Hand-over note after a visit to the regional water board

The board mows canal banks, dykes and pumping-station lawns, and buys by open tender. On steep banks its crews still walk behind pushed machines, and two people have slid into the water. It wants a ride-on slope mower with a front cutting deck, which the driver can also leave and control by radio from safe ground. Other boards have the same need, so plan for 1,000 machines a year.

It must:
- cut 122 cm wide, at heights from 30 to 65 mm, set by hand;
- mow slopes up to 20 degrees with a rider of 120 kg, and up to 30 degrees by radio, climbing at 4 km/h;
- travel at 11 km/h on the level;
- turn round within a 4.5 m circle on level ground without tearing the turf;
- keep every wheel on the ground when one crosses an 80 mm ridge, while the deck follows humps and hollows of 120 mm;
- work four hours between stops for energy, on any of these slopes, on days of 30 °C;
- weigh at most 500 kg without the rider, and stand on the board's trailer beds of 3.0 x 1.5 m;
- pass under footbridges 1.6 m high when nobody rides it;
- let one person reach the deck's underside for cleaning, without tools and with at most 350 N;
- stop wheels and blades when the radio link fails or a stop is pressed, and carry the handset dry.

The tender asks for proof to ISO 5395, and to ISO 21299 for the roll-over protection. Tyres and bearings must be trade sizes, because the board's own workshop buys them from several dealers.

We have our usual means: welding, machining, sheet and tube work, painting and final assembly in house. Suppliers do castings, forgings, plastics, rubber, composites, springs, gears, hydraulics, electronics and power units.

---

**What a 30-degree bank asks for**

A first sum of steelwork and bought units comes out near 570 kg, so I size for that and not for the 500 kg allowed. Climbing 30 degrees takes 570 x 9.81 x 0.5 = 2.8 kN, and about 3.0 kN with rolling resistance. At 4 km/h and 70% drive efficiency that is 4.8 kW. Three blades at an assumed 10 N m and 3,000 rpm take 9.4 kW. The sum is 14.2 kW.

Batteries lose here. Four hours at a mean of 10 kW is 40 kWh, or some 270 kg at 150 Wh/kg. A bought V-twin petrol engine gives 15.6 kW for about 50 kg. At 4 l/h it needs 16 l, and the tank holds about 21 l. The fuel line ends in a well under the tank's middle, so that little fuel is out of reach on a slope.

**Turning without tearing turf**

Skid steering scrubs the grass. With steered rear wheels on a 1,060 mm wheelbase, the inner one would have to turn atan(1,060 / (1,137 - 475)) = 58 degrees for the same circle, too far for an ordinary driven joint. I put a vertical pivot midway between the axles and swing the rear axle carriage by 50 degrees each way. Both axles then run on a radius of 530 / tan 25° = 1.14 m. The tail of the engine cover runs widest, at about 2.0 m.

The engine could sit on the carriage, but blade power would then have to cross the joint as oil, with heavy losses. It stays on the main frame and drives the deck by belts. The price is stability: at full lock the rear support moves 530 x sin 50° = 406 mm sideways and unloads a front wheel. A tilt sensor therefore limits the lock toward that side: 50 degrees up to a slope of 10, 20 degrees at 20, and 5 degrees at 30.

**The joint that carries the rear axle**

I take 240 kg of the frame's weight as resting on the carriage. This 2.35 kN acts 530 mm behind the kingpin. The two 6207 bearings stand 209 mm apart and see 2.35 x 530 / 209 = 6.0 kN each from the standing weight. The steering cylinder's pull can add about 5 kN to the upper one, so that little is left of its static rating of 15 kN. A jolt of twice the weight would make it 17 kN, so a larger bearing or a wider spacing has to be worked out. The kingpin is 35 mm of C45, held in two 10 mm plates.

Behind it the carriage rocks 7.5 degrees each way on a 50 mm shaft in bronze bushes. At the rear web the shaft bends with 2.35 kN x 398 mm = 940 N m, or 77 MPa. A 35 mm shaft would see over 220 MPa standing still, and a jolt of twice the load would bend it for good.

Across a 30-degree bank the side load asks 2.35 x 0.5 x 530 = 620 N m of the steering. The 40/20 cylinder pulls 6.6 kN at 70 bar on a 169 mm lever, so it gives 1,100 N m near straight ahead. At one full lock the lever shrinks to 72 mm and 480 N m remain. On the side that unloads a wheel, that lock is allowed only up to 10 degrees, where the slope asks 220 N m. On the other side a steep bank may stall the cylinder there; its lock valve then holds the setting. On steep banks the controller must limit that lock too, to an angle not yet worked out.

**Four driven wheels**

One variable piston pump feeds two equal motor axles in series. Connected in parallel, the lightly loaded axle could spin and take all the oil. In series both turn together, which suits a central pivot because their paths are equal. The climb asks 3.0 kN x 0.23 m = 700 N m, and the four wheels give 4 x 175 = 700 N m continuously and 1,040 N m at peak. At 150 rpm the machine does 13 km/h. Each axle has a differential and a spring-applied brake, which closes when oil pressure goes.

An estimated loss of 2.5 kW through a cooler of 80 W/K puts the oil 31 K above the air.

**Three blades and the belt to a moving deck**

Two blades would each be about 640 mm long, with tips at 100 m/s. Three of 449 mm sweep run at 70 m/s and throw a stone with half the energy. In one row they would leave uncut strips. With the middle one 255 mm ahead, the circles pass 13 mm apart and still overlap by 64 mm across the cut.

A first belt runs from the electric clutch-brake to a jackshaft, a second to the middle spindle, a third round all three spindles. The second spans 1,125 mm across the lift pivot, so it tilts in its grooves as the deck floats, by an estimated 7 degrees at the lowest point. Keepers guard the rear pulley, and the clutch drops while lifting. The belt's life at that tilt isn't shown and has to be tested before release.

The middle spindle's top pulley stands 187 mm above its housing's upper bearing. A belt pull of 1.1 kN would bend the 25 mm shaft to 134 MPa at every turn, so a bridge on three posts carries a third bearing under that pulley.

**Floating, lifting and tipping**

The deck hangs in a lift frame that floats 12 degrees down and lifts 10 up; the casters drop 176 mm and rise 154 mm. The lift cylinder gives 6.6 kN x 150 mm = 990 N m at its worst angle, against an estimated 560 N m. Bell cranks of 75 mm set five heights from 25 to 75 mm, helped by a gas spring.

For cleaning, the cover comes off with two knobs and the belt tensioner latches back. The raised deck then slides 180 mm forward in slots and tips upright about pins close behind its centre of mass. I leave out a lifting spring.

**How the pieces are made at 1,000 a year**

Frame, knuckle, carriage and lift frame are laser-cut S235 and S355 plates with sawn, bent and turned pieces, welded and powder coated. Tabs locate the pivot plates in the frame sides, and bearing seats in the welded tubes are bored afterwards. The deck shell is drawn from 3 mm DC01, so its wall leans 3 degrees and its edges are rounded. Covers are ASA mouldings of 3 to 4.5 mm with draft. Six equal V-pulleys per machine justify a pattern for cast iron; the aluminium spindle housings are gravity die cast. Bought parts include the engine, pump, axles, cylinders, clutch, seat and radio.

**Stops, wires and hoses**

The controller's supply runs through the stop button and, in radio mode, the receiver's two stop relays. Opening any of them centres the pump, closes the brakes and stops blades and engine. Each pedal has two sensor channels. Hoses to the rear axle cross the joint in slack bows, and grommets line the frame's hose holes.

**Assembly and service**

Weldments come first, then jackshaft, pump, engine and their two belts. Knuckle, carriage and axles follow. The deck is built aside and slid between the lift arms. Hydraulics, electrics, floor, consoles, seat, engine cover, roll bar and wheels finish the machine. The engine cover opens 55 degrees and bares the oil dipstick.

**Check against the brief**

- Cut: met, 1,219 mm wide, which is 122 cm to the nearest centimetre, and 25 to 75 mm high.
- Slopes: to be tested. I estimate that a wheel lifts at 28 degrees ridden and 32 by radio, steering straight, with the track of 950 mm; 900 mm would give 27 and 31. The radio margin is 2 degrees, and the 5 degrees of lock still allowed there may use it up. The allowed lock must be worked out anew, and the track widened further if need be, until every wheel stays down with a clear margin, ridden and by radio. At full lock front and rear tyres stand some 60 mm apart, so a much wider track needs more room there. Grip is open too: the bank asks at least tan 30° = 0.58 of the tyres, which wet grass may not give; it has to be measured, and the tread changed if they slide.
- Climbing at 4 km/h: to be tested, with 1.4 kW left for charging, steering and lift, and no spare continuous wheel torque.
- Travel: met, 13 km/h.
- Turning: the circle is met, about 4.0 m; wear of the turf is to be tested.
- Ridge: met straight ahead, with 950 x sin 7.5° = 124 mm. At full lock the frame also pitches, and 950 x sin 7.5° x 1,137 / (1,137 + 475) = 87 mm remain; with half a degree lost at the welded stops, 82 mm are left. That half degree is a guess, so full lock isn't shown: the stops' tolerance has to be worked out, or their gap widened. A track of 900 mm and stops at 7 degrees would leave 79 mm, a millimetre too little. Humps and hollows: met fore and aft, 154 and 176 mm; the deck can't tilt sideways against the front axle, so with a front wheel on the ridge it leans 1,219 x 80 / 950 = 103 mm across the cut: missed. It needs a roll pivot on the lift frame that locks level when the deck is raised, or the deck could swing sideways during cleaning. The belt's twist there has to be worked out, and so has the room for the belt guard, which has only 10 mm to each frame side.
- Four hours and 30 °C: to be tested; I expect five hours at a mean of 10 kW, and oil at 61 °C. Up and down a 30-degree bank the mean is (14.2 + 9.4) / 2 = 11.8 kW, or 4.7 l/h; with 1.5 l out of reach that gives 4.1 hours, so the tank may have to grow. The engine's maker must confirm its lubrication at that tilt.
- Mass: missed, about 570 kg against 500. The welded steelwork must lose 70 kg and whatever these changes add; whether thinner plates alone can give that has to be worked out, at a cost in stiffness. Much of this steel lies low, so the angles at which a wheel lifts must be worked out for the lighter machine.
- Trailer: met, 2.67 x 1.32 m.
- Footbridge: met, 1.37 m with the roll bar's hoop unpinned and folded back.
- Cleaning: no tools needed; the force, about 300 N, is to be tested.
- Stops and lost link: to be tested. Handset: a hard case on the engine cover holds it; whether it stays dry is to be tested.
- ISO 5395 and ISO 21299: to be tested.
- Trade sizes: met for the tyres, 18 x 8.5-10, the ball bearings, 6205, 6207 and SBPFL206, the rocking joint's flanged bronze bushes, 50 x 60 x 50, and the casters' sintered ones, 20 x 26 x 20; bushes 42 mm long might have to be made to order. The belts are A and 6PK.
- Volume: the processes suit 1,000 a year; not costed.

The model that follows still lacks the new lock limits, the larger or wider-spaced kingpin bearings, the rocking stops' tolerance or wider gap, any further width of track, the roll pivot and the lighter steelwork. I won't release it before these are settled.

design.py (build123d, millimetres) builds the pieces and their assembly, and ends with product, the parts list, where each made piece names the folder of its shop programs. Its other words: bodies: what moves as one, the first standing still; joins: how the copies of a body hold; joints: a tree, each at 0 in the pose drawn; stops: copies that meet at the end of a range; loops: pins that close a linkage; couples: gears, screws, belts and cables; rolls: how it runs on the floor; springs: their two ends; cables: drawn only; order: each copy with the way it comes from, and how far; show: about six seconds of the product at work; along: threaded on before the wire is fixed; carries: the load of its use; yearly: how many are made in a year; spec: the ratings, loads, sizes and flows of such a product; drives: what moves each axis. Part 1 of 6:

FILE: design.py
"""Ride-on front mower with radio control, articulated four-wheel drive and a 122 cm deck.

x points to the driver's right, y forward and z up, from the ground under the front axle.
"""

import math
from copy import deepcopy
from functools import cache

from build123d import *


CUT = Mode.SUBTRACT
UP, DOWN, RIGHT, LEFT, FORE, AFT = (0, 0, 1), (0, 0, -1), (1, 0, 0), (-1, 0, 0), (0, 1, 0), (0, -1, 0)
SIDES = (1, -1)
CLEAR = {3: 3.4, 4: 4.5, 5: 5.5, 6: 6.6, 8: 9, 10: 11, 12: 13.5, 16: 17.5}  # clearance holes, ISO 273


# ---------------------------------------------------------------- sketches and features

def sin(angle):
    return math.sin(math.radians(angle))


def cos(angle):
    return math.cos(math.radians(angle))


def tan(angle):
    return math.tan(math.radians(angle))


def polar(radius, angle, about=(0, 0)):
    return about[0] + radius * cos(angle), about[1] + radius * sin(angle)


def ring_of(count, radius, first=45, about=(0, 0)):
    return [polar(radius, first + 360 / count * k, about) for k in range(count)]


def grid(us, vs):
    return [(u, v) for u in us for v in vs]


def both(half):
    """A symmetric outline from its right half."""
    return [*half, *[(-p[0], *p[1:]) for p in half[::-1] if p[0]]]


def rect(u0, u1, v0, v1, r=0):
    return [(u0, v0, r), (u1, v0, r), (u1, v1, r), (u0, v1, r)]


def track(points, closed=True):
    """Lines through corners (a Vector and a radius each), with an arc at every corner that has a radius."""
    edges, ends = [], []
    for k, (p, r) in enumerate(points):
        if not r or not closed and k in (0, len(points) - 1):
            ends.append((p, p, None))
            continue
        back, on = ((points[j % len(points)][0] - p).normalized() for j in (k - 1, k + 1))
        half = back.get_angle(on) / 2
        a, b = p + back * (r / tan(half)), p + on * (r / tan(half))
        ends.append((a, b, Edge.make_three_point_arc(a, p + (back + on).normalized() * (r / sin(half) - r), b)))
    for k, (_, b, arc) in enumerate(ends):
        edges += [arc] if arc else []
        if (closed or k < len(ends) - 1) and (ends[(k + 1) % len(ends)][0] - b).length > 1e-5:
            edges.append(Edge.make_line(b, ends[(k + 1) % len(ends)][0]))
    return Wire(edges)


def turning(points):
    """1 for an outline that runs anticlockwise, else -1."""
    return math.copysign(1, sum(a[0] * b[1] - a[1] * b[0] for a, b in zip(points, [*points[1:], points[0]])))


def sketch(points):
    """The face inside corners (u, v) or (u, v, radius)."""
    return Face(track([(Vector(*p[:2]), p[2] if len(p) > 2 else 0) for p in points[::int(turning(points))]]))


def beside(points, by, closed=True):
    """The parallel of a line of corners, to its left."""
    out = []
    for k, p in enumerate(points):
        pairs = [(points[j], points[(j + 1) % len(points)]) for j in (k - 1, k) if closed or 0 <= j < len(points) - 1]
        a, b = (Vector(q[1] - r[1], r[0] - q[0]).normalized() for q, r in (pairs[0], pairs[-1]))
        step = (a + b) * (by / (1 + a.dot(b)))
        out.append((p[0] + step.X, p[1] + step.Y, *p[2:]))
    return out


def prism(points, plane, start, end, draft=0):
    """An outline drawn on a plane and extruded along its normal; with draft it widens toward the end."""
    if not draft:
        return Solid.extrude(plane.offset(start) * sketch(points), plane.z_dir * (end - start))
    wider = beside(points, -turning(points) * abs(end - start) * tan(draft))
    return Solid.make_loft([(plane.offset(h) * sketch(p)).outer_wire() for h, p in ((start, points), (end, wider))], ruled=True)


PLAN, SIDE, FRONT = Plane.XY, Plane.YZ, Plane.XZ  # drawn in (x, y), (y, z) and (x, z); the last extrudes toward -y


def pad(points, start, end, plane=PLAN, mode=Mode.ADD):
    """Feature: a sketch, extruded."""
    extrude(plane.offset(start) * sketch(points), end - start, dir=plane.z_dir, mode=mode)


def slab(x0, x1, y0, y1, z0, z1, r=0, mode=Mode.ADD):
    pad(rect(x0, x1, y0, y1, r), z0, z1, mode=mode)


def pins(points, d, start, end, plane=PLAN, mode=Mode.ADD):
    """Feature: a pattern of round bosses."""
    add([Solid.make_cylinder(d / 2, abs(end - start), plane.shift_origin(plane.from_local_coords(p[:2])).offset(min(start, end))) for p in points], mode=mode)


def holes(points, d, start=-2000, end=2000, plane=PLAN):
    """Feature: a pattern of holes."""
    pins(points, d, start, end, plane, CUT)


def turned(profile, mode=Mode.ADD, axis=Axis.Z):
    """Feature: a profile of (radius, height) revolved about z."""
    revolve(FRONT * sketch(profile), axis, mode=mode)


def strip(line, t, r):
    """The section of a bent sheet: one face follows the line, the metal lies to its left, r is the inside radius."""
    bends = [0, *(turning(line[k - 1:k + 2]) for k in range(1, len(line) - 1)), 0]
    face = [(*p, r + t * (b > 0) if b else 0) for p, b in zip(line, bends)]
    back = [(*p, r + t * (b < 0) if b else 0) for p, b in zip(beside(line, t, False), bends)]
    return face + back[::-1]


def box_section(w, h, wall):
    return Face(sketch(rect(-w / 2, w / 2, -h / 2, h / 2, 2 * wall)).outer_wire(), [sketch(rect(wall - w / 2, w / 2 - wall, wall - h / 2, h / 2 - wall, wall)).outer_wire()])


def round_section(d, wall=0):
    return Face(Wire.make_circle(d / 2), [Wire.make_circle(d / 2 - wall)] if wall else [])


def bent(section, corners, across, mode=Mode.ADD):
    """Feature: a section swept along corners (x, y, z, bend radius), its first axis across the start."""
    path = track([(Vector(*p[:3]), p[3] if len(p) > 3 else 0) for p in corners], closed=False)
    heading = Vector(*corners[1][:3]) - Vector(*corners[0][:3])
    sweep(Plane(corners[0][:3], x_dir=across, z_dir=heading) * section, path, mode=mode)


def eased(points, sizes, closed):
    """Each corner becomes three points: where its blend starts, the corner, and where the blend ends."""
    def toward(p, q, size):
        return p + (q - p) * min(size / (q - p).length, 0.47)
    last = len(points) if closed else len(points) - 1
    out = [q for k in range(0 if closed else 1, last) for q in (toward(points[k], points[k - 1], sizes[k]), points[k], toward(points[k], points[(k + 1) % len(points)], sizes[k]))]
    return out if closed else [points[0], *out]


def skin(rings, corners, creases, inset=0.0):
    """A styled solid, lofted through rings of (x, y, z) from its flat base to its flat cap.

    corners and creases say how far the blends reach along and between the rings. With inset it is the parallel surface, whose base stands proud.
    """
    rows = [eased([Vector(*p) for p in ring], corners, True) for ring in rings]
    middle = sum(rows[-1], Vector()) / len(rows[-1])
    net = [list(row) for row in zip(*(eased([*column, middle], [0, *creases], False) for column in zip(*rows)))]
    count = len(net[0])
    base, cap = (sum((a.cross(b) for a, b in zip(row, row[1:] + row[:1])), Vector()).normalized() for row in (net[0], net[-1]))
    inward = -math.copysign(1, base.dot(middle - net[0][0]))

    def moved(k, i):
        p = net[k][i]
        along = [p - net[k][i - 1], net[k][(i + 1) % count] - p]
        across = [net[j + 1][i] - net[j][i] for j in (k - 1, k) if 0 <= j < len(net) - 1]
        normals = [cap * inward] if k == len(net) - 1 else [a.cross(b).normalized() * inward for a in along for b in across]
        mean = sum(normals, Vector()) / len(normals)
        step = mean * (inset / mean.dot(mean))
        if k == 0:
            step += across[0] * ((0.25 * inset * inward - step.dot(base)) / across[0].dot(base))
        return p + step

    if inset:
        net = [[moved(k, i) for i in range(count)] for k in range(len(net))]
    spans = [[j % count for j in range(i, i + n)] for c in range(0, count, 3) for i, n in ((c, 3), (c + 2, 2))]
    bands = [list(range(i, i + n)) for c in range(0, len(net) - 1, 3) for i, n in ((c, 2), (c + 1, 3))]
    faces = [Face.make_bezier_surface([[net[k][i] for i in span] for k in band]) for band in bands for span in spans]
    faces += [Face(Wire([Edge.make_bezier(*(row[i] for i in span)) for span in spans])) for row in (net[0], net[-1])]
    return Solid(Shell(faces)).fix()


def mirrored(values):
    return [*values, *values[::-1]]


def boss(at, way, depth):
    """A drafted screw boss for a 4.8 thread-forming screw, cored from its seat to the wall that carries it."""
    plane, length = Plane(at, z_dir=way), depth + 25
    return Solid.make_cone(4.6, 4.6 + length * tan(0.6), length, plane).cut(Solid.make_cone(2, 2 - length * tan(0.55), length, plane))


class Moulding:
    """A thin shell between two skins. under: trims on the side of the core; over: trims and windows on the side of the cavity; bosses stand inside."""

    def __init__(self, outer, inner, pull, under=(), over=(), bosses=()):
        self.outer, self.pull, self.under, self.over = outer, Vector(pull), list(under), list(over)
        self.room = inner.cut(*bosses) if bosses else inner

    def shell(self):
        """Feature: the outer skin, hollowed and trimmed."""
        add(self.outer, clean=False)
        for trim in (self.room, *self.under, *self.over):
            add(trim, mode=CUT, clean=False)


# ---------------------------------------------------------------- sizes

WHEELBASE, TRACK, AXLE_Z = 1060, 950, 230
PIVOT_Y = -WHEELBASE / 2
HALF, SIDE_T = 110, 6  # the frame is a spine of two side plates
OUTSIDE = HALF + SIDE_T
WALL, BOND = 3.5, 0.15  # moulded covers, and the adhesive in their laps
SHUT_OFF = 3.2  # the lean of edges along which the halves of a mould shut on each other

# Engine cover: base, top of the band, its ledge, belly, crease, top of the orange flank, roof.
HOOD_TOP, HOOD_WALL = 1110, 4
HOOD = [both(half) for half in (
    [(126, -1506, 560), (296, -1432, 560), (432, -1135, 560), (454, -860, 560), (456, -679, 560)],
    [(123, -1501, 720), (290, -1426, 720), (422, -1132, 698), (445, -860, 680), (449, -684, 670)],
    [(119, -1489, 732), (278, -1414, 732), (403, -1130, 710), (426, -860, 692), (432, -694, 682)],
    [(115, -1486, 838), (264, -1404, 840), (374, -1128, 815), (405, -870, 812), (409, -704, 822)],
    [(108, -1436, 898), (236, -1380, 906), (305, -1150, 938), (348, -900, 916), (360, -785, 902)],
    [(98, -1338, 1022), (224, -1310, 1030), (260, -1170, 1028), (274, -960, 1020), (272, -850, 1020)],
    [(85, -1240, HOOD_TOP), (182, -1228, HOOD_TOP), (207, -1140, HOOD_TOP), (214, -980, HOOD_TOP), (210, -880, HOOD_TOP)])]
HOOD_CORNERS, HOOD_CREASES = mirrored([100, 70, 130, 110, 16]), [7, 7, 30, 12, 16, 26]
FLANK_EDGE = [(-660, 688), (-1048, 712), (-1076, 764), (-1394, 886), (-1600, 896)]  # lower edge of the orange flank
ROOF_EDGE = [(-1600, 1044), (-1310, 1038), (-938, 1024), (-868, 915), (-805, 848), (-660, 830)]
BAND_EDGE = [(-722, 633), (-1080, 654), (-1440, 678), (-1540, 680)]
BAND_TOP, BAND_WALL = [(-727, 666), (-860, 673), (-1132, 691), (-1426, 713), (-1540, 714)], 4.5
GRILLE_TOP = [(182, 880), (122, 972, 15)]
SEAM_AT, SEAM_ANGLE, SEAM = (220, -1440), 30, 5  # between grille and cheeks
VENTS = [[(-1328, 801, 3), (-1225, 769, 3), (-1222, 759, 3), (-1326, 791, 3)], [(-1324, 780, 3), (-1219, 749, 3), (-1216, 739, 3), (-1322, 770, 3)]]  # a louvre stands between them
VENT_FIELD, VENT_DEEP = [(-1352, 826, 10), (-1150, 756, 8), (-1158, 730, 8), (-1215, 730, 10), (-1344, 764, 10)], 1
GRILLE_GAP, GRILLE_TONGUE = 10, 60  # the engine's warm air leaves between grille and hood
GRILLE_RIBS, RIB_HIGH = (762, 788, 814, 840), 6
ROOF_HOLES, ROOF_SLOT = [(s * 87, -1288) for s in SIDES], rect(-96, 96, -1258, -1232, 8)
CHEEK_STOPS = [(412, -820, 721.3), (404, -980, 730)]  # ribs inside the hood, which the cheeks are pushed up against for bonding
HOOD_GATE, GRILLE_GATE, RELIEF_W, RELIEF = (0, -1020), (0, 678), 16, 0.7  # roof and band are relieved over the sprues' stubs of the shells that they are bonded to
CASE_W, CASE_L, CASE_H, CASE_Y, CASE_Z = 330, 410, 226, -1042, 1142
CASE_BOLTS, SPIGOT_D, CASE_FLOOR = grid((-138, 138), (-1178, -930)), 14, 16

# Consoles, right one: base, top of the side, shoulder, top.
CONSOLE_DRAFT, CONSOLE_TOP = 1.3, 872


def console_x(z):
    return 474 - (z - 300) * tan(CONSOLE_DRAFT)


CONSOLE = [
    [(console_x(300), -549, 300), (console_x(300), 30, 300), (432, 108, 300), (248, 108, 300), (248, -549, 300)],
    [(console_x(812), -538, 812), (console_x(780), 5, 780), (420, 92, 725), (258, 92, 725), (259, -538, 812)],
    [(440, -534, 826), (438, -12, 798), (404, 62, 770), (262, 62, 770), (261, -534, 826)],
    [(402, -524, CONSOLE_TOP), (400, -85, CONSOLE_TOP), (380, -28, CONSOLE_TOP), (270, -28, CONSOLE_TOP), (268, -524, CONSOLE_TOP)]]
CONSOLE_CORNERS, CONSOLE_CREASES = [14, 40, 25, 20, 14], [10, 8, 14]
CONSOLE_EDGE = [(-581, 646), (-515, 610), (-456, 372, 20), (-318, 348, 20), (-222, 552, 30), (144, 579)]
CONSOLE_BORDER, BORDER_HIGH = [(-490, 330), (-486, 418), (-338, 392, 20), (-244, 572, 8), (-200, 572), (-196, 330)], 2  # raised along the lower edge
STRIPE = [(-522, 657, 5), (76, 624, 8), (76, 705, 10), (45, 742, 10), (-10, 758, 10), (-178, 766, 10), (-228, 742, 10), (-522, 776, 5)]
LID_EDGE = [(-589, 782), (-228, 744), (-178, 768), (-60, 764), (-30, 778), (144, 778)]  # the lids come off for battery, fuses, controller and tank
CONSOLE_GATE, GATE_TAB = (452, -22), 12  # a tab inside the rim takes the sprue, clear of the lid's seat
LID_SCREWS, LOW_SCREW = [(-505, 789), (-278, 765)], (-326, 482)
CONSOLE_SCREWS = [(-500, 628), (-45, 600)]
STOP_AT, FILLER_AT, PANEL = (340, -141), (-345, -415), (285, 385, -500, -330)

# Floor and mudguard, right one: side profiles from the tunnel outward.
FLOOR_Z, FLOOR_WALL = 365, 4
FLOOR = [[(x, y, z) for y, z in row] for x, row in (
    (80, [(-306, 280), (-296, 350), (-205, 515), (-40, 540), (190, FLOOR_Z), (425, FLOOR_Z), (540, 472), (554, 470), (566, 280)]),
    (250, [(-306, 280), (-296, 350), (-205, 515), (-40, 540), (190, FLOOR_Z), (425, FLOOR_Z), (524, 458), (540, 456), (546, 280)]),
    (318, [(-306, 280), (-296, 350), (-205, 515), (-30, 540), (195, FLOOR_Z), (395, FLOOR_Z), (432, 402), (452, 400), (458, 280)]),
    (350, [(-306, 280), (-296, 352), (-205, 520), (62, 545), (275, 372), (362, 370), (390, 396), (412, 394), (418, 280)]),
    (464, [(-306, 280), (-296, 354), (-205, 522), (64, 546), (255, 410), (272, 402), (288, 398), (304, 392), (310, 280)]))]
FLOOR.append([(476 + (546 - z) * tan(1.5), y, z) for y, z in [(-300, 290), (-290, 352), (-200, 508), (60, 532), (246, 398), (263, 390), (279, 386), (295, 380), (300, 290)]])
FLOOR_CORNERS, FLOOR_CREASES = [8, 20, 25, 30, 30, 20, 8, 8, 8], [25, 12, 14, 7, 7]
ARCH = [(-292, 300), (-272, 345), (-182, 484, 30), (48, 506, 30), (268, 352), (330, 300)]

# Lamp pod: level sections (height, back, front, half width at the back and at the front).
POD = [both([(back_w, back, z), (front_w, front, z)]) for z, back, front, back_w, front_w in (
    (720, 300, 440, 80, 56), (805, 240, 468, 92, 62), (930, 92, 392, 106, 72), (980, 74, 348, 102, 71), (1040, 58, 338, 95, 69), (1092, 128, 345, 84, 60), (1138, 205, 300, 56, 42))]
POD_CORNERS, POD_CREASES = mirrored([40, 40]), [25, 25, 22, 24, 20, 20]
POD_SEAM = [(380, 1104), (158, 1046), (184, 940), (338, 896), (424, 768), (500, 764)]
LAMP = [(222, 1044), (400, 1062), (400, 962), (305, 992)]
LIGHT_GUIDE = [(250, 1034), (314, 1036), (332, 992), (400, 988)]
POD_SIDE_HOLE = (158, 972)
COLUMN_TILT, WHEEL_AT = 26, Vector(0, 59, 1155)
COLUMN = Plane(WHEEL_AT, x_dir=RIGHT, z_dir=(0, -sin(COLUMN_TILT), cos(COLUMN_TILT)))
UNIT_DROP, POD_WEB_Y = 128, 385  # the steering unit's flange under the wheel; the web that the front shell is screwed to
POD_TOP_SCREWS, POD_FRONT_SCREWS, POD_WEB_SCREWS = grid((-28, 28), (128,)), grid((-22, 22), (862,)), [(322, 860), (371, 777)]

# Cover of the rear axle, and the rear weight from its open front to its rear face.
AXLE_COVER_TOP = 420
AXLE_COVER = [both(half) for half in (
    [(172, -1434, 270), (238, -1325, 270), (215, -900, 270)],
    [(164, -1429, 352), (231, -1323, 326), (208, -903, 326)],
    [(150, -1402, 364), (220, -1319, 344), (198, -906, 344)],
    [(148, -1318, AXLE_COVER_TOP), (172, -1285, AXLE_COVER_TOP), (160, -915, AXLE_COVER_TOP)])]
AXLE_COVER_SCREWS = grid((-70, 70), (-1215,))
WEIGHT_FRONT, WEIGHT_BACK, WEIGHT_WALL = -1345, -1463, 20
WEIGHT = [both([(x, y, z) for x, z in half]) for y, half in (
    (WEIGHT_FRONT + 20, [(170, 150), (292, 160), (292, 322), (170, 330)]),
    (-1378, [(166, 153), (286, 165), (286, 317), (166, 327)]),
    (-1446, [(150, 162), (172, 176), (172, 300), (150, 324)]),
    (WEIGHT_BACK, [(128, 180), (150, 192), (150, 288), (128, 306)]))]
WEIGHT_GRIP, WEIGHT_SINK = rect(182, 266, 238, 298, 10), 10
SPOT_FACE_D, SPOT_FACE = 20, 2  # the screws' seats are cut into the cast floors of their sinks
WEIGHT_BOLTS, HITCH_HOLES = grid((-24, 24), (240, 276)), [(78, 276)]

# Deck. The shell is drawn at 50 mm of cut, the middle of its range.
SPINDLES = [(0, 800), (385, 545), (-385, 545)]
BLADE_L, BLADE_W, BLADE_T, BLADE_Z = 450, 64, 4, 50
DECK_T, DECK_TOP, DECK_RIM = 3, 145, 38
BELT_COVER = [both([(x, y, z) for x, y in half]) for z, half in (
    (DECK_TOP - 15, [(400, 448), (400, 624), (300, 668), (124, 896)]),
    (202, [(400, 456), (400, 618), (296, 660), (118, 890)]))]
BELT_DOME_R, BELT_DOME_TOP = 96, 226
DOME_RIBS, DOME_RIB_W, DOME_RIB_H = range(-24, 25, 12), 5, 0.8
BELT_COVER_SCREWS, COVER_BUTTON = grid((250, -250), (560,)), (0, 540)  # the halves' inner edges slide under a button
DECK_COVER_DRAFT = 1.5


def deck_cover_x(z):
    return 140 - (z - 230) * tan(DECK_COVER_DRAFT)


DECK_COVER = [both(half) for half in (
    [(140, 598, 230), (140, 770, 230), (140, 1030, 230), (92, 1072, 230)],
    [*[(deck_cover_x(z), y, z) for y, z in ((603, 376), (770, 358), (1022, 322))], (88, 1062, 312)],
    [(x, y, 400 - (y - 622) * tan(7)) for x, y in ((104, 622), (104, 775), (104, 1000), (72, 1030))],
    [(x, y, 401 - (y - 622) * tan(7)) for x, y in ((72, 648), (72, 780), (72, 984), (52, 1006))],
    [(x, y, 407 - (y - 622) * tan(7)) for x, y in ((58, 664), (58, 784), (58, 975), (42, 992))])]
DECK_COVER_EDGE = [(560, 346), (690, 338), (730, 314), (955, 312, 20), (1008, 292, 10), (1020, 246), (1140, 243)]
DECK_COVER_KNOB, COVER_TAIL, COVER_TILT = (738, 337), 607, 4  # with its two knobs out, the cover tilts on its tail and draws out forward
LOOP_X, LOOP_D, DECK_Z = 195, 40, 250  # the frame's tube
LIFT_AT, LIFT, FLOAT = (120, 295), 10, 12  # the lift frame's pivot (y, z), close under the deck belt, and how far it rises and floats down
ANCHOR_AT, CLEVIS = (-218, 456), 20  # the beam that takes the lift cylinder, in line with it, and the gap in each clevis
LIFT_BEAM_AT, LIFT_BEAM_L = (185, 215), 480  # low enough for the deck belt at full float
LIFT_X, LIFT_EYE, LIFT_BASE = -76, (150, 453), (-175, 453)  # the lift's levers stand left of the deck belt, outside its loop
# For cleaning, the raised deck slides forward in the slots of two lift arms and tips upright about its rear pins, which lie close behind its centre of mass
LIFT_ARM_X, SLOT_Z, SLOT_YS, SLOT_W, LOCK_R, TIP = 226, 277, (510, 690), 12.4, 50, 90 - LIFT
LUG_T, LUG_TOP = 10, 18
BRIDGE_POSTS, BRIDGE_T, DOUBLER_T = [(64, 868), (-64, 868), (0, 690)], 8, 4  # carry the middle spindle's top bearing
DISCHARGE, PLUG_R, PLUG_LOW, PLUG_WALL, PLUG_GAP, PLUG_SCREWS = rect(-140, 140, 56, 110, 12), 236, 48, 4, 0.5, grid((-70, 70), (390,))  # the rear outlet, and the mulching plug that shuts it
BOW_Y, CASTER_AT, CASTER_D, CASTER_W, TRAIL = 1140, (420, 1035), 170, 70, 45
RAIL_X, RAIL_T, CRANK_T, HANGER_T, HANGER_HALF = 152, 10, 10, 8, 15
CRANK_X = RAIL_X - 1 - CRANK_T
HANGER_X = CRANK_X - 1 - HANGER_T
CRANK_Z, CRANK_YS, CRANK_ARM, CRANK_UP, CUT_RANGE = 262, (485, 990), 75, 48, 25
CRANK_SWING = math.degrees(math.asin(CUT_RANGE / CRANK_ARM))
PLUNGER_R, PLUNGER_D, GRIP_AT = 60, 12, (62, 88)
GAS_X, GAS_Y = 105, 700  # the gas spring that carries the shell's weight, under the cover
BASE_Z, BASE_T, CROSS_YS = 250, 4, (345, 600, 645)  # floor of the belt tunnel under the orange cover
BELT_GUARD = (100, 382)  # half width and top of the hood over the deck belt
CLAMP_BOLTS, CLAMP_RODS = [(595, 283), (650, 283)], [(630, 406), (676, 417)]  # the rear rod holds the cover's tail down on the belt guard
NOSE_ROLLER, NOSE_W, REAR_ROLLER, REAR_ROLLER_X, ROLLER_D = (1125, 72), 110, (255, 64), 470, 70

# Running gear.
TYRE_W, BEAD_D, RIM_T, WHEEL_PCD, SHAFT_D, HUB_L = 216, 253, 2.5, 100, 25, 67.5
RIM = [(80, RIM_T), (101, 32), (105, 60), (BEAD_D / 2 - RIM_T, 68), (BEAD_D / 2 - RIM_T, 92), (141, 94), (145, 104)]  # inside of a half
PAD_X, PAD_Z, PAD_PITCH, BRACKET_L = 200, 270, 70, 135  # the axles' mounting pads
STEER, ROCK, ROCK_Z, ROCK_D, STEER_ARM = 50, 7.5, 320, 50, 170
PIVOT_LOW, PIVOT_HIGH, PIVOT_T, KINGPIN_D, KING_BEARING = 210, 448, 10, 35, (35, 72, 17)  # faces of the pivot plates
KNUCKLE_D, KNUCKLE_HALF, KNUCKLE_W, RING_T, RING_D = 90, 55, 140, 6, 45
TAB_YS, TAB_L = (-540, -340), 40  # tabs of the pivot plates stand in slots of the frame sides
CARRIAGE_FRONT, CARRIAGE_TUBE_L, CARRIAGE_TUBE_D = -667, 218, 75
ROCK_SEAT, ROCK_FLANGE, ROCK_PLAY = (60, 47), 5, 0.14  # the bushes' seats are bored after welding; pressing the bushes in takes 0.05 of the play
STEER_BASE, STEER_Z = (-215, 0), ROCK_Z + KNUCKLE_HALF + 20

# Main frame
FRAME_TOP, TAIL_Y, TRAY_Z, TRAY_T, SEAT_Z = 615, -1425, 560, 3, 715
BEAM_AT, BEAM, SEAT_BEAM_AT, SEAT_BEAM = (-595, 579), 60, (-110, 537), 40
TUNNEL = [(-88, 538), (440, 566), (552, 472)]
TUNNEL_BARS, TUNNEL_SCREWS = (50, 300), grid((-85, 85), (0,))  # along the lid
HOOD_HINGE, HOOD_OPEN, HOOD_STOP_R, HOOD_STOP_ANGLE = (-1462, 684), 55, 70, 14  # hinged close to the band, which so stays above the exhaust's jet when open
HOOD_LATCH = (105, -52)  # radius and angle of the plunger that locks the cover shut and open
SEAT_BOLT_YS = (-625, -110)
SEAT_BOLTS, SEAT_BOX_T = grid((-90, 90), SEAT_BOLT_YS), 3

# Roll bar.
BAR, POST, BAR_X, POST_FOOT, POST_LEAN, HOOP_LEAN, HOOP_TOP = 50, 55, 400, (-575, 530), 12, 18, 1990
POST_L, FOLD_S, LOCK_S, KINK_S, HOOP_TAIL, HOOP_R = 640, 690, 765, 950, 40, 255  # along the post, from its foot
POST_BOLTS, POST_SLEEVE_D = (46, 188), 20
GUSSET_Y, GUSSET_T, ANCHORAGE = -596, 8, (305, 722)  # the gussets behind the consoles also anchor the seat belt

# Belt drives
# The deck belt is long, with the lift's pivot near its middle: it leaves its grooves by 0.6 degrees for each degree of float, between keepers, and stands still at both ends of the lift.
ENGINE_AT, PUMP_AT, JACK_AT = (0, -950), (0, -712), (0, -325)
PULLEY_D, PULLEY_HUB, PULLEY_HALF, BELT_W, BELT_H, GROOVE = 144, 35, 11, 13, 8, 19
RIBBED_D, RIBBED_HALF, RIBS, RIB_PITCH, RIB_FLANK, RIBBED_BACK = 136, 13, 6, 3.56, 20, 2.2  # the pump's belt has the profile PK of ISO 9982
PUMP_BELT_Z, PTO_BELT_Z, DECK_BELT_Z, BLADE_BELT_Z = FRAME_TOP - 6 - PULLEY_HUB, PIVOT_HIGH + PIVOT_T + PULLEY_HUB, 325, DECK_TOP + PULLEY_HUB
ROLLER_R, TENSION_ARM = 38, 66
CRANKSHAFT_D, CRANK_KEY, CRANK_BOLT = 25.4, 6.35, (11.11, 1.27, 50.8)  # a shaft of 1 inch, with a key of 1/4 and an end bolt 7/16-20 UNF x 2
# Each tensioner's roller, and the way to its pivot. All shafts turn clockwise seen from above: a roller presses the slack run, and its arm lies along the belt.
TENSIONERS = {"pump": ((-62, -831), 105), "pto": ((-52, -450), 250), "deck": ((-45, 684), 265), "blade": ((110, 705), 310)}
IDLER_AT, RELEASE = (-112, 708), 35  # the deck belt's tensioner is swung back so far, and latches there
HOUSING_L, HOUSING_PCD, SPINDLE_BEARING, TIGHT = 66, 90, (25, 52, 15), 0.025  # bearing seats N7, which a C3 bearing's play allows
JACK_HOUSING_L, JACK_BOLTS, KEEPERS, KEEPER_D = 82, ring_of(4, HOUSING_PCD / 2, 0, JACK_AT), [polar(82, a, JACK_AT) for a in (200, 340)], 12
BRIDGE_Z = DECK_BELT_Z - PULLEY_HUB - BRIDGE_T
ENGINE_BOLTS, PUMP_BOLTS = ring_of(4, 127, about=ENGINE_AT), grid((-88, 88), (PUMP_AT[1],))
PILOT_D = 60  # the holes that centre engine and pump
GUARD_POSTS, GUARD_POST_D, GUARD_Z, SHROUD_R, PAN_Y = grid((-86, 86), (ENGINE_AT[1],)), 14, 470, HALF - 2, -625
SILENCER_FEET = grid((-70, 70), (-1352,))

# On the trays: centre, size and the screws of each unit.
TANK = (-442, -135, -512, -158)
TANK_LOW, TANK_HIGH, TANK_WALL, TANK_STRAP_X = 734, 800, 4, -205
FUEL_OUTLET, WELL_D, WELL_LOW = (-316, -335), 110, 510  # the fuel line ends in a well under the middle of the tank: on 30 degrees, any way, under 1.5 l stay out of its reach
STRAP_GAP, PAD_T, STOP_GAP, STRAP_EAR = 7, 10, 3, 13  # foam pads are squeezed in the gaps round battery and tank, whose sizes may stray by 2 and by 1%
BATTERY_AT, BATTERY = (350, -425), (130, 195, 175)
VALVES_AT, CONTROLLER_AT, RECEIVER_AT, TILT_AT, FUSE_AT = (192, -485), (198, -212), (360, -45), (-370, -55), (425, -205)
OIL_TANK_AT, OIL_TANK, OIL_SHELF_Z = (-238, -765), (175, 185, 225), FRAME_TOP - 3  # left of the pump, where the open cover bares it
COOLER_AT = (245, -735)  # right of the pump and ahead of the engine: its fan stands in the cover's open front, and draws outside air
FILTER_AT, FILTER_Z = (385, -345), 346
BOARD, BOARD_HOLES, BOARD_Z = (90, 120, 1.6), grid((-39, 39), (-54, 54)), 10
UNIT_SCREWS = {"valves": (VALVES_AT, grid((-52, 52), (0,))), "controller": (CONTROLLER_AT, grid((-63, 63), (-64, 64))),
               "receiver": (RECEIVER_AT, grid((-62, 62), (0,))), "tilt": (TILT_AT, grid((0,), (-34, 34))), "fuses": (FUSE_AT, grid((0,), (-52, 52))),
               "oil tank": (OIL_TANK_AT, grid((-100, 100), (-60, 15))), "cooler": (COOLER_AT, grid((-60, 60), (-57, 64)))}
OIL_UNITS = {"oil tank": "Oil shelf", "cooler": "Cooler shelf"}
BATTERY_SCREWS = [(BATTERY_AT[0] + s * (BATTERY[0] / 2 + STRAP_GAP + STRAP_EAR), BATTERY_AT[1]) for s in SIDES]
TANK_SCREWS = [(TANK_STRAP_X, TANK[2] - STRAP_GAP - STRAP_EAR), (TANK_STRAP_X, TANK[3] + STRAP_GAP + STRAP_EAR)]
ARM_WEBS, ARM_END, COLUMN_X = (-292, -106), (330, 808), 44


# ---------------------------------------------------------------- moulded covers, drawn in the machine's own frame

def below(edge, plane=SIDE, start=-700, end=700):
    """All that lies under an edge."""
    return prism([*edge, (edge[-1][0], 0), (edge[0][0], 0)], plane, start, end)


def around(points, plane, start, end):
    """All that lies round an outline which opens toward the end."""
    return prism(rect(-2000, 2000, -200, 2000), plane, start, end).cut(prism(points, plane, start - math.copysign(1, end - start), end + math.copysign(1, end - start), 0.7))


def other_side(m):
    """The same moulding for the left side."""
    flip = lambda shapes: [s.mirror(Plane.YZ) for s in shapes]
    return Moulding(*flip((m.outer, m.room)), (-m.pull.X, m.pull.Y, m.pull.Z), flip(m.under), flip(m.over))


@cache
def hood_skin(inset):
    return skin(HOOD, HOOD_CORNERS, HOOD_CREASES, inset)


def hood_front():
    """The opening behind the seat, where the engine draws its air."""
    return below(both([(345, 500), (335, 820), (235, 1000, 20)]), FRONT, 600, 872)


def roof_holes():
    return [prism(outline, PLAN, 1130, 1030, 1) for outline in (ROOF_SLOT, *(rect(x - 14, x + 14, y - 14, y + 14, 4) for x, y in ROOF_HOLES))]


def grille_wedge(gap):
    """The plan between the two seams."""
    x, y = SEAM_AT[0] + gap, SEAM_AT[1]
    return prism(both([(x + 150 * tan(SEAM_ANGLE), y - 150), (x - 180 * tan(SEAM_ANGLE), y + 180)]), PLAN, 500, 1200)


@cache
def hood_moulding():
    grille = below(both([(GRILLE_TOP[0][0] + 6, 700), *GRILLE_TOP]), FRONT, 1300, 1600)
    stops = [prism(rect(s * x, s * (x + 14), y - 1, y + 1), PLAN, z, z + 60, 0.6) for s in SIDES for x, y, z in CHEEK_STOPS]
    return Moulding(hood_skin(0), hood_skin(HOOD_WALL), UP, under=[below(FLANK_EDGE), grille, hood_front(), *roof_holes()], bosses=stops)


def make_hood():
    with BuildPart() as p:
        hood_moulding().shell()
        holes(CASE_BOLTS, SPIGOT_D + 0.5, HOOD_TOP - 10, HOOD_TOP + 10)
    return p.part


@cache
def hood_top_moulding():
    relief = Solid.make_cone(RELIEF_W / 2, RELIEF_W / 2 + 4, 2, Plane((*HOOD_GATE, HOOD_TOP + BOND + RELIEF), z_dir=DOWN))
    return Moulding(hood_skin(-BOND - WALL), hood_skin(-BOND), UP, under=[below(ROOF_EDGE), hood_front(), *roof_holes(), relief])


def make_hood_top():
    with BuildPart() as p:
        hood_top_moulding().shell()
        holes(CASE_BOLTS, SPIGOT_D + 0.5, HOOD_TOP - 10, HOOD_TOP + 10)
    return p.part


@cache
def right_cheek_moulding():
    lap = [(y - 6, z + 18) for y, z in FLANK_EDGE[1:]]
    edge = [*BAND_EDGE, (-1540, lap[-1][1]), *lap[-2::-1], (BAND_EDGE[0][0], 712)]
    seam = prism([(-600, -1700), *[(SEAM_AT[0] + SEAM / 2 + d * tan(SEAM_ANGLE), SEAM_AT[1] - d) for d in (260, -180)], (118, -600), (-600, -600)], PLAN, 500, 1200)
    inset = HOOD_WALL + BOND
    field = prism(VENT_FIELD, SIDE, 250, 480, 1.5).cut(hood_skin(inset + VENT_DEEP))
    return Moulding(hood_skin(inset), hood_skin(inset + 4.3), RIGHT, under=[seam, around(edge, SIDE, 100, 480)], over=[field, *(prism(vent, SIDE, 250, 480, 0.7) for vent in VENTS)])


def make_right_cheek():
    with BuildPart() as p:
        right_cheek_moulding().shell()
    return p.part


@cache
def left_cheek_moulding():
    return other_side(right_cheek_moulding())


def make_left_cheek():
    with BuildPart() as p:
        left_cheek_moulding().shell()
    return p.part


@cache
def grille_moulding():
    inset = HOOD_WALL + BOND

    def ribbed(wall):
        """The skin with its raised ribs, which are hollow."""
        bars = [prism(rect(s * (62 + wall), s * (206 - wall), z - 8 + wall, z + 8 - wall, 6 - wall), FRONT, 1380, 1520, -0.7) for s in SIDES for z in GRILLE_RIBS]
        return hood_skin(inset + wall).fuse(*(hood_skin(inset + wall - RIB_HIGH) & bar for bar in bars))

    webs = [prism(rect(x - 0.9, x + 0.9, 745, 835), FRONT, 1464, 1490, 0.6) for x in (-48, -24, 0, 24, 48)]  # stiffen it inside
    (x0, z0), (x1, z1, _) = GRILLE_TOP
    top, tongue = z1 - GRILLE_GAP, GRILLE_TONGUE
    edge = both([(300, BAND_EDGE[-1][1]), (300, 900), (205, 905), (x0 - GRILLE_GAP, z0), (x1 - GRILLE_GAP + 3, top, 10), (tongue + 8, top), (tongue + 6, 992), (tongue - 6, 992), (tongue - 8, top)])
    outside = Solid.make_box(1200, 1100, 700, Plane((-600, -1700, 500))).cut(grille_wedge(-SEAM / 2))
    return Moulding(ribbed(0), ribbed(3), AFT, under=[outside, around(edge, FRONT, 1250, 1520)], bosses=webs)


def make_grille():
    with BuildPart() as p:
        grille_moulding().shell()
    return p.part


@cache
def hood_band_moulding():
    """Runs round the rear in one piece, and ties grille and cheeks together."""
    lower = [(-600, BAND_TOP[0][1]), BAND_TOP[0], *[(y - 8, z - 5) for y, z in BAND_EDGE]]
    upper = [(-600, BAND_TOP[0][1]), *BAND_TOP, (BAND_TOP[-1][0], 1200), (-600, 1200)]
    relief = prism(both([(RELIEF_W / 2 + 2, GRILLE_GATE[1] - 20), (RELIEF_W / 2, GRILLE_GATE[1] + RELIEF_W / 2)]), FRONT, 1480, 1520) & hood_skin(HOOD_WALL - RELIEF)
    return Moulding(hood_skin(HOOD_WALL - BAND_WALL), hood_skin(HOOD_WALL), UP, under=[below(lower), relief], over=[prism(upper, SIDE, -700, 700)])


def make_hood_band():
    with BuildPart() as p:
        hood_band_moulding().shell()
    return p.part


@cache
def console_skin(inset):
    return skin(CONSOLE, CONSOLE_CORNERS, CONSOLE_CREASES, inset)


def console_moulding(under=()):
    seat_side = prism(rect(150, 290, -650, -110), PLAN, 790, 300, SHUT_OFF)
    (x, y), rim = CONSOLE_GATE, LID_EDGE[-1][1]
    tab = prism(rect(x - GATE_TAB / 2, console_x(rim) - 1, y - GATE_TAB / 2, y + GATE_TAB / 2, 2), PLAN, rim - WALL, rim + 5, SHUT_OFF)
    outer, inner = (console_skin(inset).fuse(console_skin(inset - BORDER_HIGH) & prism(beside(CONSOLE_BORDER, -inset), SIDE, 440, 500)) for inset in (0, WALL))
    return Moulding(outer, inner, UP, under=[below(CONSOLE_EDGE), seat_side, *under], over=[prism([*LID_EDGE, (LID_EDGE[-1][0], 900), (LID_EDGE[0][0], 900)], SIDE, 100, 520)], bosses=[tab])


def console_lid_moulding(window):
    return Moulding(console_skin(0), console_skin(WALL), UP, under=[below(LID_EDGE)], over=[window])


def console_seat(side, y, z, out=0):
    """The place of a screw on a console's side."""
    normal = Vector(side * cos(CONSOLE_DRAFT), 0, sin(CONSOLE_DRAFT))
    return Plane(Vector(side * console_x(z), y, z) + normal * out, x_dir=FORE, z_dir=normal)


def console_holes(side, screws):
    for y, z in screws:
        holes([(0, 0)], CLEAR[6], -10, 10, console_seat(side, y, z))


ARM_X, ARM_Z, ARM_D = 355, 700, 70  # the tube that carries the steering column


@cache
def right_console_moulding():
    half, top, foot = ARM_D / 2 + 5, ARM_Z + 58, 500
    wide = half + (top - foot) * tan(SHUT_OFF)
    arch = below([(ARM_X - wide, foot), (ARM_X - half, top, 35), (ARM_X + half, top, 35), (ARM_X + wide, foot)], FRONT, -140, -20)
    return console_moulding([arch])


def make_right_console():
    with BuildPart() as p:
        right_console_moulding().shell()
        console_holes(1, [*CONSOLE_SCREWS, LOW_SCREW])
    return p.part


@cache
def right_console_lid_moulding():
    return console_lid_moulding(prism(rect(*PANEL, 8), PLAN, CONSOLE_TOP - 10, CONSOLE_TOP + 10, 1))


def make_right_console_lid():
    with BuildPart() as p:
        right_console_lid_moulding().shell()
        console_holes(1, LID_SCREWS)
        holes([STOP_AT], 22.5, CONSOLE_TOP - 10, CONSOLE_TOP + 10)
    return p.part


@cache
def left_console_moulding():
    return other_side(console_moulding())


def make_left_console():
    with BuildPart() as p:
        left_console_moulding().shell()
        console_holes(-1, [*CONSOLE_SCREWS, LOW_SCREW])
    return p.part


@cache
def left_console_lid_moulding():
    return other_side(console_lid_moulding(Solid.make_cone(33, 33.5, 20, Plane((-FILLER_AT[0], FILLER_AT[1], CONSOLE_TOP - 10)))))


def make_left_console_lid():
    with BuildPart() as p:
        left_console_lid_moulding().shell()
        console_holes(-1, LID_SCREWS)
    return p.part


@cache
def right_stripe_moulding():
    inboard = Solid.make_box(230, 900, 800, Plane((180, -700, 200)))
    return Moulding(console_skin(-BOND - 3), console_skin(-BOND), RIGHT, under=[inboard, around(STRIPE, SIDE, 400, 500)])


def make_right_stripe():
    with BuildPart() as p:
        right_stripe_moulding().shell()
    return p.part


@cache
def left_stripe_moulding():
    return other_side(right_stripe_moulding())


def make_left_stripe():
    with BuildPart() as p:
        left_stripe_moulding().shell()
    return p.part


PEDALS = [(185, 262), (282, 262), (-185, 262)]  # forward, reverse, brake
PEDAL_KINDS = ["Pedal", "Reverse pedal", "Pedal"]
# The pad's place from the pivot; the spring's arm, fitted length, preload travel and coils. From rest to stop the tall pedals take 20 to 85 N, the low one 25 to 125 N
PEDAL_TIPS, PEDAL_SPRINGS = {"Pedal": (190, 205), "Reverse pedal": (108, 66)}, {"Pedal": (85, 60, 8, 8), "Reverse pedal": (57, 42, 4, 5)}
FLOOR_SCREWS = [(150, 372), (305, 352)]
TREAD_YS, TOE_Y, TOE_ANGLE, TOE_L, TOE_SCREW = (342, 357, 372, 387), 427, 43.1, 105, (207, 80)
STEP_RIBS = [(440, 235), (440, 260), (440, 285), (428, 310), (402, 335)]  # outer end and place of the ribs that stand on the floor plate
TOE = Plane((0, TOE_Y, FLOOR_Z - FLOOR_WALL), x_dir=RIGHT, z_dir=(0, -sin(TOE_ANGLE), cos(TOE_ANGLE)))  # the steel under the toe board


def toe_seat(side):
    return TOE.shift_origin(TOE.from_local_coords((side * TOE_SCREW[0], TOE_SCREW[1]))).offset(FLOOR_WALL + 0.35)


def pedal_leads(side):
    return [(x - side * 22, y) for x, y in PEDALS if x * side > 0]


def pedal_bolts(side):
    """Two for each sensor."""
    return [(x, y + dy) for x, y in pedal_leads(side) for dy in (-34, 34)]


def pedal_stops(side):
    """A screw's head stops each pedal; a spacer carries it through the floor, and centres the spring."""
    return [(x + side * 3, y + PEDAL_SPRINGS[kind][0]) for (x, y), kind in zip(PEDALS, PEDAL_KINDS) if x * side > 0]


@cache
def right_floor_moulding():
    outer, inner = (skin(FLOOR, FLOOR_CORNERS, FLOOR_CREASES, inset) for inset in (0, FLOOR_WALL))
    frame = prism([(40, -330), (338, -330), (338, -75, 20), (OUTSIDE + 6, -75), (OUTSIDE + 6, 600), (40, 600)], PLAN, 250, 600, -0.7)
    ribs = [prism(rect(330, x, y - 0.9, y + 0.9), PLAN, FLOOR_Z - FLOOR_WALL, 450, 0.6) for x, y in STEP_RIBS]
    tread = [prism(rect(205, 275, y - 2, y + 2, 1.5), PLAN, FLOOR_Z + 1, FLOOR_Z - 1, 15) for y in TREAD_YS]
    return Moulding(outer.fuse(*tread), inner, UP, under=[below([(-378, 335), (440, 352), (600, 456)]), below(ARCH, SIDE, 420, 520), frame], bosses=ribs)


def make_right_floor():
    with BuildPart() as p:
        right_floor_moulding().shell()
        holes(FLOOR_SCREWS + pedal_bolts(1), CLEAR[6], FLOOR_Z - 10, FLOOR_Z + 10)
        holes([(0, 0)], CLEAR[6], -10, 5, toe_seat(1))
        holes(pedal_stops(1), 10.5, FLOOR_Z - 10, FLOOR_Z + 10)
        holes(pedal_leads(1), 14, FLOOR_Z - 10, FLOOR_Z + 10)
    return p.part


@cache
def left_floor_moulding():
    return other_side(right_floor_moulding())


def make_left_floor():
    with BuildPart() as p:
        left_floor_moulding().shell()
        holes([(-x, y) for x, y in FLOOR_SCREWS] + pedal_bolts(-1), CLEAR[6], FLOOR_Z - 10, FLOOR_Z + 10)
        holes([(0, 0)], CLEAR[6], -10, 5, toe_seat(-1))
        holes(pedal_stops(-1), 10.5, FLOOR_Z - 10, FLOOR_Z + 10)
        holes(pedal_leads(-1), 14, FLOOR_Z - 10, FLOOR_Z + 10)
    return p.part


@cache
def pod_skin(inset):
    return skin(POD, POD_CORNERS, POD_CREASES, inset)


@cache
def pod_front_moulding():
    behind = prism([*POD_SEAM, (500, 700), (0, 700), (0, 1200), (380, 1200)], SIDE, -150, 150)
    bosses = [boss((x, POD_WEB_Y + 4, z), FORE, 40) for x, z in POD_FRONT_SCREWS]
    return Moulding(pod_skin(0), pod_skin(WALL), FORE, under=[behind], over=[prism(LAMP, SIDE, -150, 150)], bosses=bosses)


def make_pod_front():
    with BuildPart() as p:
        pod_front_moulding().shell()
    return p.part


@cache
def pod_top_moulding():
    edge = [(y - 1, z + 1.5) for y, z in POD_SEAM[:3]]
    rest = prism([*edge, (40, 966), (40, 700), (500, 700), (500, 1106)], SIDE, -150, 150)
    bosses = [boss(COLUMN.from_local_coords((x, y, -UNIT_DROP + 4)), COLUMN.z_dir, 40) for x, y in POD_TOP_SCREWS]
    return Moulding(pod_skin(0), pod_skin(WALL), COLUMN.z_dir, under=[rest], over=[Solid.make_cone(20, 21, 60, COLUMN.offset(-UNIT_DROP + 15))], bosses=bosses)


def make_pod_top():
    with BuildPart() as p:
        pod_top_moulding().shell()
        holes([POD_SIDE_HOLE], 10, plane=SIDE)
    return p.part


@cache
def axle_cover_moulding():
    outer, inner = (skin(AXLE_COVER, mirrored([14, 20, 20]), [8, 8, 10], inset) for inset in (0, WALL))
    return Moulding(outer, inner, UP, under=[below([(-1450, 334), (-1335, 334), (-1315, 296), (-1150, 298), (-1135, 340), (-1000, 342), (-960, 440), (-880, 445)])])


def make_axle_cover():
    with BuildPart() as p:
        axle_cover_moulding().shell()
        holes(AXLE_COVER_SCREWS, CLEAR[6], AXLE_COVER_TOP - 10, AXLE_COVER_TOP + 10)
    return p.part


@cache
def right_belt_cover_moulding():
    """Each half slides out to its side, from under the deck's frame: all its cut-outs are open toward the middle."""
    def domed(inset):
        dome = [(0, 120 - inset), (BELT_DOME_R + 4 - inset, 120 - inset), (BELT_DOME_R - inset, BELT_DOME_TOP - inset, 22 - inset), (0, BELT_DOME_TOP - inset)]
        return skin(BELT_COVER, mirrored([30, 30, 90, 40]), [12], inset).fuse(Solid.revolve(FRONT * sketch(dome), 360, Axis.Z).moved(Location(SPINDLES[1])))

    x, y = SPINDLES[0]
    left = prism([(-500, 380), (2, 380), (2, y - 27), (x + 28, y - 27, 20), (x + 28, y + 27, 20), (2, y + 27), (2, 950), (-500, 950)], PLAN, 110, 240, -0.7)
    slots = [prism(rect(-20, u + half, v - half, v + half, half - 2), PLAN, 190, 230, -0.7) for (u, v), half in ((BRIDGE_POSTS[0], 13), (BRIDGE_POSTS[2], 13), (COVER_BUTTON, 6))]
    ribs = [prism(shifted(rect(u - DOME_RIB_W / 2, u + DOME_RIB_W / 2, -18, 18), SPINDLES[1]), PLAN, BELT_DOME_TOP + DOME_RIB_H, BELT_DOME_TOP - 1, 15) for u in DOME_RIBS]
    over = DECK_TOP + DOUBLER_T + 0.5  # the front edge clears the doubler
    return Moulding(domed(0).fuse(*ribs), domed(WALL), UP, under=[below([(400, DECK_TOP), (820, DECK_TOP), (840, over), (950, over)]), left, *slots])


def make_right_belt_cover():
    with BuildPart() as p:
        right_belt_cover_moulding().shell()
        holes(BELT_COVER_SCREWS[:1], CLEAR[6], 190, 215)
    return p.part


@cache
def left_belt_cover_moulding():
    return other_side(right_belt_cover_moulding())

def make_left_belt_cover():
    with BuildPart() as p:
        left_belt_cover_moulding().shell()
        holes(BELT_COVER_SCREWS[1:], CLEAR[6], 190, 215)
    return p.part


@cache
def deck_cover_moulding():
    outer, inner = (skin(DECK_COVER, mirrored([16, 60, 16, 16]), [10, 12, 5, 5], inset) for inset in (0, WALL))
    belt_way = below(both([(BELT_GUARD[0] + 1 + (BELT_GUARD[1] - 300) * tan(SHUT_OFF), 300), (BELT_GUARD[0] + 1, BELT_GUARD[1], 4)]), FRONT, -550, -625)  # its tail rests on the belt guard
    return Moulding(outer, inner, UP, under=[below(DECK_COVER_EDGE), belt_way])


def deck_cover_seats(out=0):
    normals = {s: Vector(s * cos(DECK_COVER_DRAFT), 0, sin(DECK_COVER_DRAFT)) for s in SIDES}
    y, z = DECK_COVER_KNOB
    return [Plane(Vector(s * deck_cover_x(z), y, z) + normals[s] * out, x_dir=FORE, z_dir=normals[s]) for s in SIDES]


def make_deck_cover():
    with BuildPart() as p:
        deck_cover_moulding().shell()
        for seat in deck_cover_seats():
            holes([(0, 0)], CLEAR[6], -10, 10, seat)
    return p.part


def plug_outline(inset):
    """Follows the circles of the three blades, and runs back beyond the shell's rear wall."""
    def round_blade(spindle, start, end):
        r, way = PLUG_R + inset, math.copysign(90, end - start)
        first, last = (polar(r, a, spindle) for a in (start, end))
        return polar(16 - inset, start - way, first), (*polar(r / cos((end - start) / 2), (start + end) / 2, spindle), r), polar(16 - inset, end + way, last)
    horn, flank, cusp = round_blade(SPINDLES[1], 244, 172)
    mouth, front, _ = round_blade(SPINDLES[0], 297, 243)
    return both([(horn[0], 270 - inset), (*horn, 7 - inset), flank, (*cusp, 7 - inset), (*mouth, 7 - inset), (0, *front[1:])])


@cache
def mulching_plug_moulding():
    """Its back lies along the shell's rear wall and round its edge, so that the outlet and both outer chambers are shut."""
    top, wall = DECK_TOP - DECK_T, DECK_PLAN[0][1] + PLUG_GAP

    def body(inset):
        back = [(wall + inset - top * tan(DECK_DRAFT), inset), (wall + inset, top - inset, DECK_EDGE_R - inset), (700, top - inset), (700, inset)]
        return prism(plug_outline(inset), PLAN, top + 5, PLUG_LOW - 10 - inset, 1) & prism(back, SIDE, -400, 400)

    return Moulding(body(0), body(PLUG_WALL), UP, under=[below([(250, PLUG_LOW), (700, PLUG_LOW)])])


def plug_screws():
    """Two have lock nuts, and one goes into the belt covers' middle post."""
    return [*PLUG_SCREWS, COVER_BUTTON]


def make_mulching_plug():
    """Gives each blade a chamber of its own; without it the deck throws to the rear."""
    with BuildPart() as p:
        mulching_plug_moulding().shell()
        holes(plug_screws(), CLEAR[6], DECK_TOP - 15, DECK_TOP)
    return p.part


def weight_body():
    return skin(WEIGHT, mirrored([12, 14, 14, 12]), [10, 8, 8])


def weight_room(proud=10):
    """The hollow in front, which takes the tail of the carriage."""
    rings = ((WEIGHT_BACK + WEIGHT_WALL, rect(-128, 128, 186, 300, 14)), (WEIGHT_FRONT, rect(-245, 245, 182, 304, 14)))
    room = Solid.make_loft([(FRONT.offset(-y) * sketch(outline)).outer_wire() for y, outline in rings], ruled=True)
    return room.fuse(prism(rings[1][1], FRONT, -WEIGHT_FRONT, -WEIGHT_FRONT - proud, -2))


def weight_recesses():
    grips = [prism([(s * x, z, r) for x, z, r in WEIGHT_GRIP], FRONT, -WEIGHT_FRONT - 30, -WEIGHT_BACK + 10, 2) for s in SIDES]
    plate = prism(rect(-105, 105, 222, 298, 10), FRONT, -WEIGHT_BACK - 4, -WEIGHT_BACK + 5, 15)
    flutes = [prism(rect(x - 6, x + 6, 150, 205, 4), FRONT, -WEIGHT_BACK - 6, -WEIGHT_BACK + 5, 15) for x in (-45, 0, 45)]
    sinks = [Solid.make_cone(11.3, 12.5, WEIGHT_SINK, Plane((x, WEIGHT_BACK + WEIGHT_SINK - SPOT_FACE, z), z_dir=AFT)) for x, z in WEIGHT_BOLTS]
    return [*grips, plate, *flutes, *sinks]


def weight_outside():
    with BuildPart() as p:
        add(weight_body())
        slab(-400, 400, WEIGHT_FRONT, -1200, 100, 400, mode=CUT)
        add(weight_recesses(), mode=CUT, clean=False)
    return p.part


def make_rear_weight():
    with BuildPart() as p:
        add(weight_outside(), clean=False)
        add(weight_room(), mode=CUT, clean=False)
        holes(WEIGHT_BOLTS, CLEAR[10], plane=FRONT)
        holes(WEIGHT_BOLTS, SPOT_FACE_D, -WEIGHT_BACK - WEIGHT_SINK, -WEIGHT_BACK, FRONT)
        holes(HITCH_HOLES, CLEAR[12], plane=FRONT)
    return p.part


# ---------------------------------------------------------------- main frame, welded; side plates are drawn in (y, z)

def shifted(points, by):
    return [(p[0] + by[0], p[1] + by[1], *p[2:]) for p in points]


def square(at, size, r=0):
    return rect(at[0] - size / 2, at[0] + size / 2, at[1] - size / 2, at[1] + size / 2, r)


def tension_pivot(belt):
    roller, way = TENSIONERS[belt]
    return polar(TENSION_ARM, way, roller)


def on_post(s, ahead=0):
    """(y, z) at s along a roll bar post."""
    return POST_FOOT[0] - s * sin(POST_LEAN) + ahead * cos(POST_LEAN), POST_FOOT[1] + s * cos(POST_LEAN) + ahead * sin(POST_LEAN)


def unit_screws(unit):
    return shifted(UNIT_SCREWS[unit][1], UNIT_SCREWS[unit][0])


HOOD_STOP = polar(HOOD_STOP_R, HOOD_STOP_ANGLE, HOOD_HINGE)


PASSAGES, PASSAGE_D = [(-205, 522), (-95, 470), (-900, 556)], 48  # for hoses and loom; only the first is used on the left
BEARER_Y, BEARER_T, BEARER_TOP, STAY_Y = 286, 12, FLOOR_Z - FLOOR_WALL - 6, -47
SIDE_SCREWS, TAIL_SCREWS = [(295, 498), (488, 469)], grid((-70, 70), (565,))
SIDE_WINDOWS = [rect(y, y + 105, 558, 594, 12) for y in (-1390, -1260)]
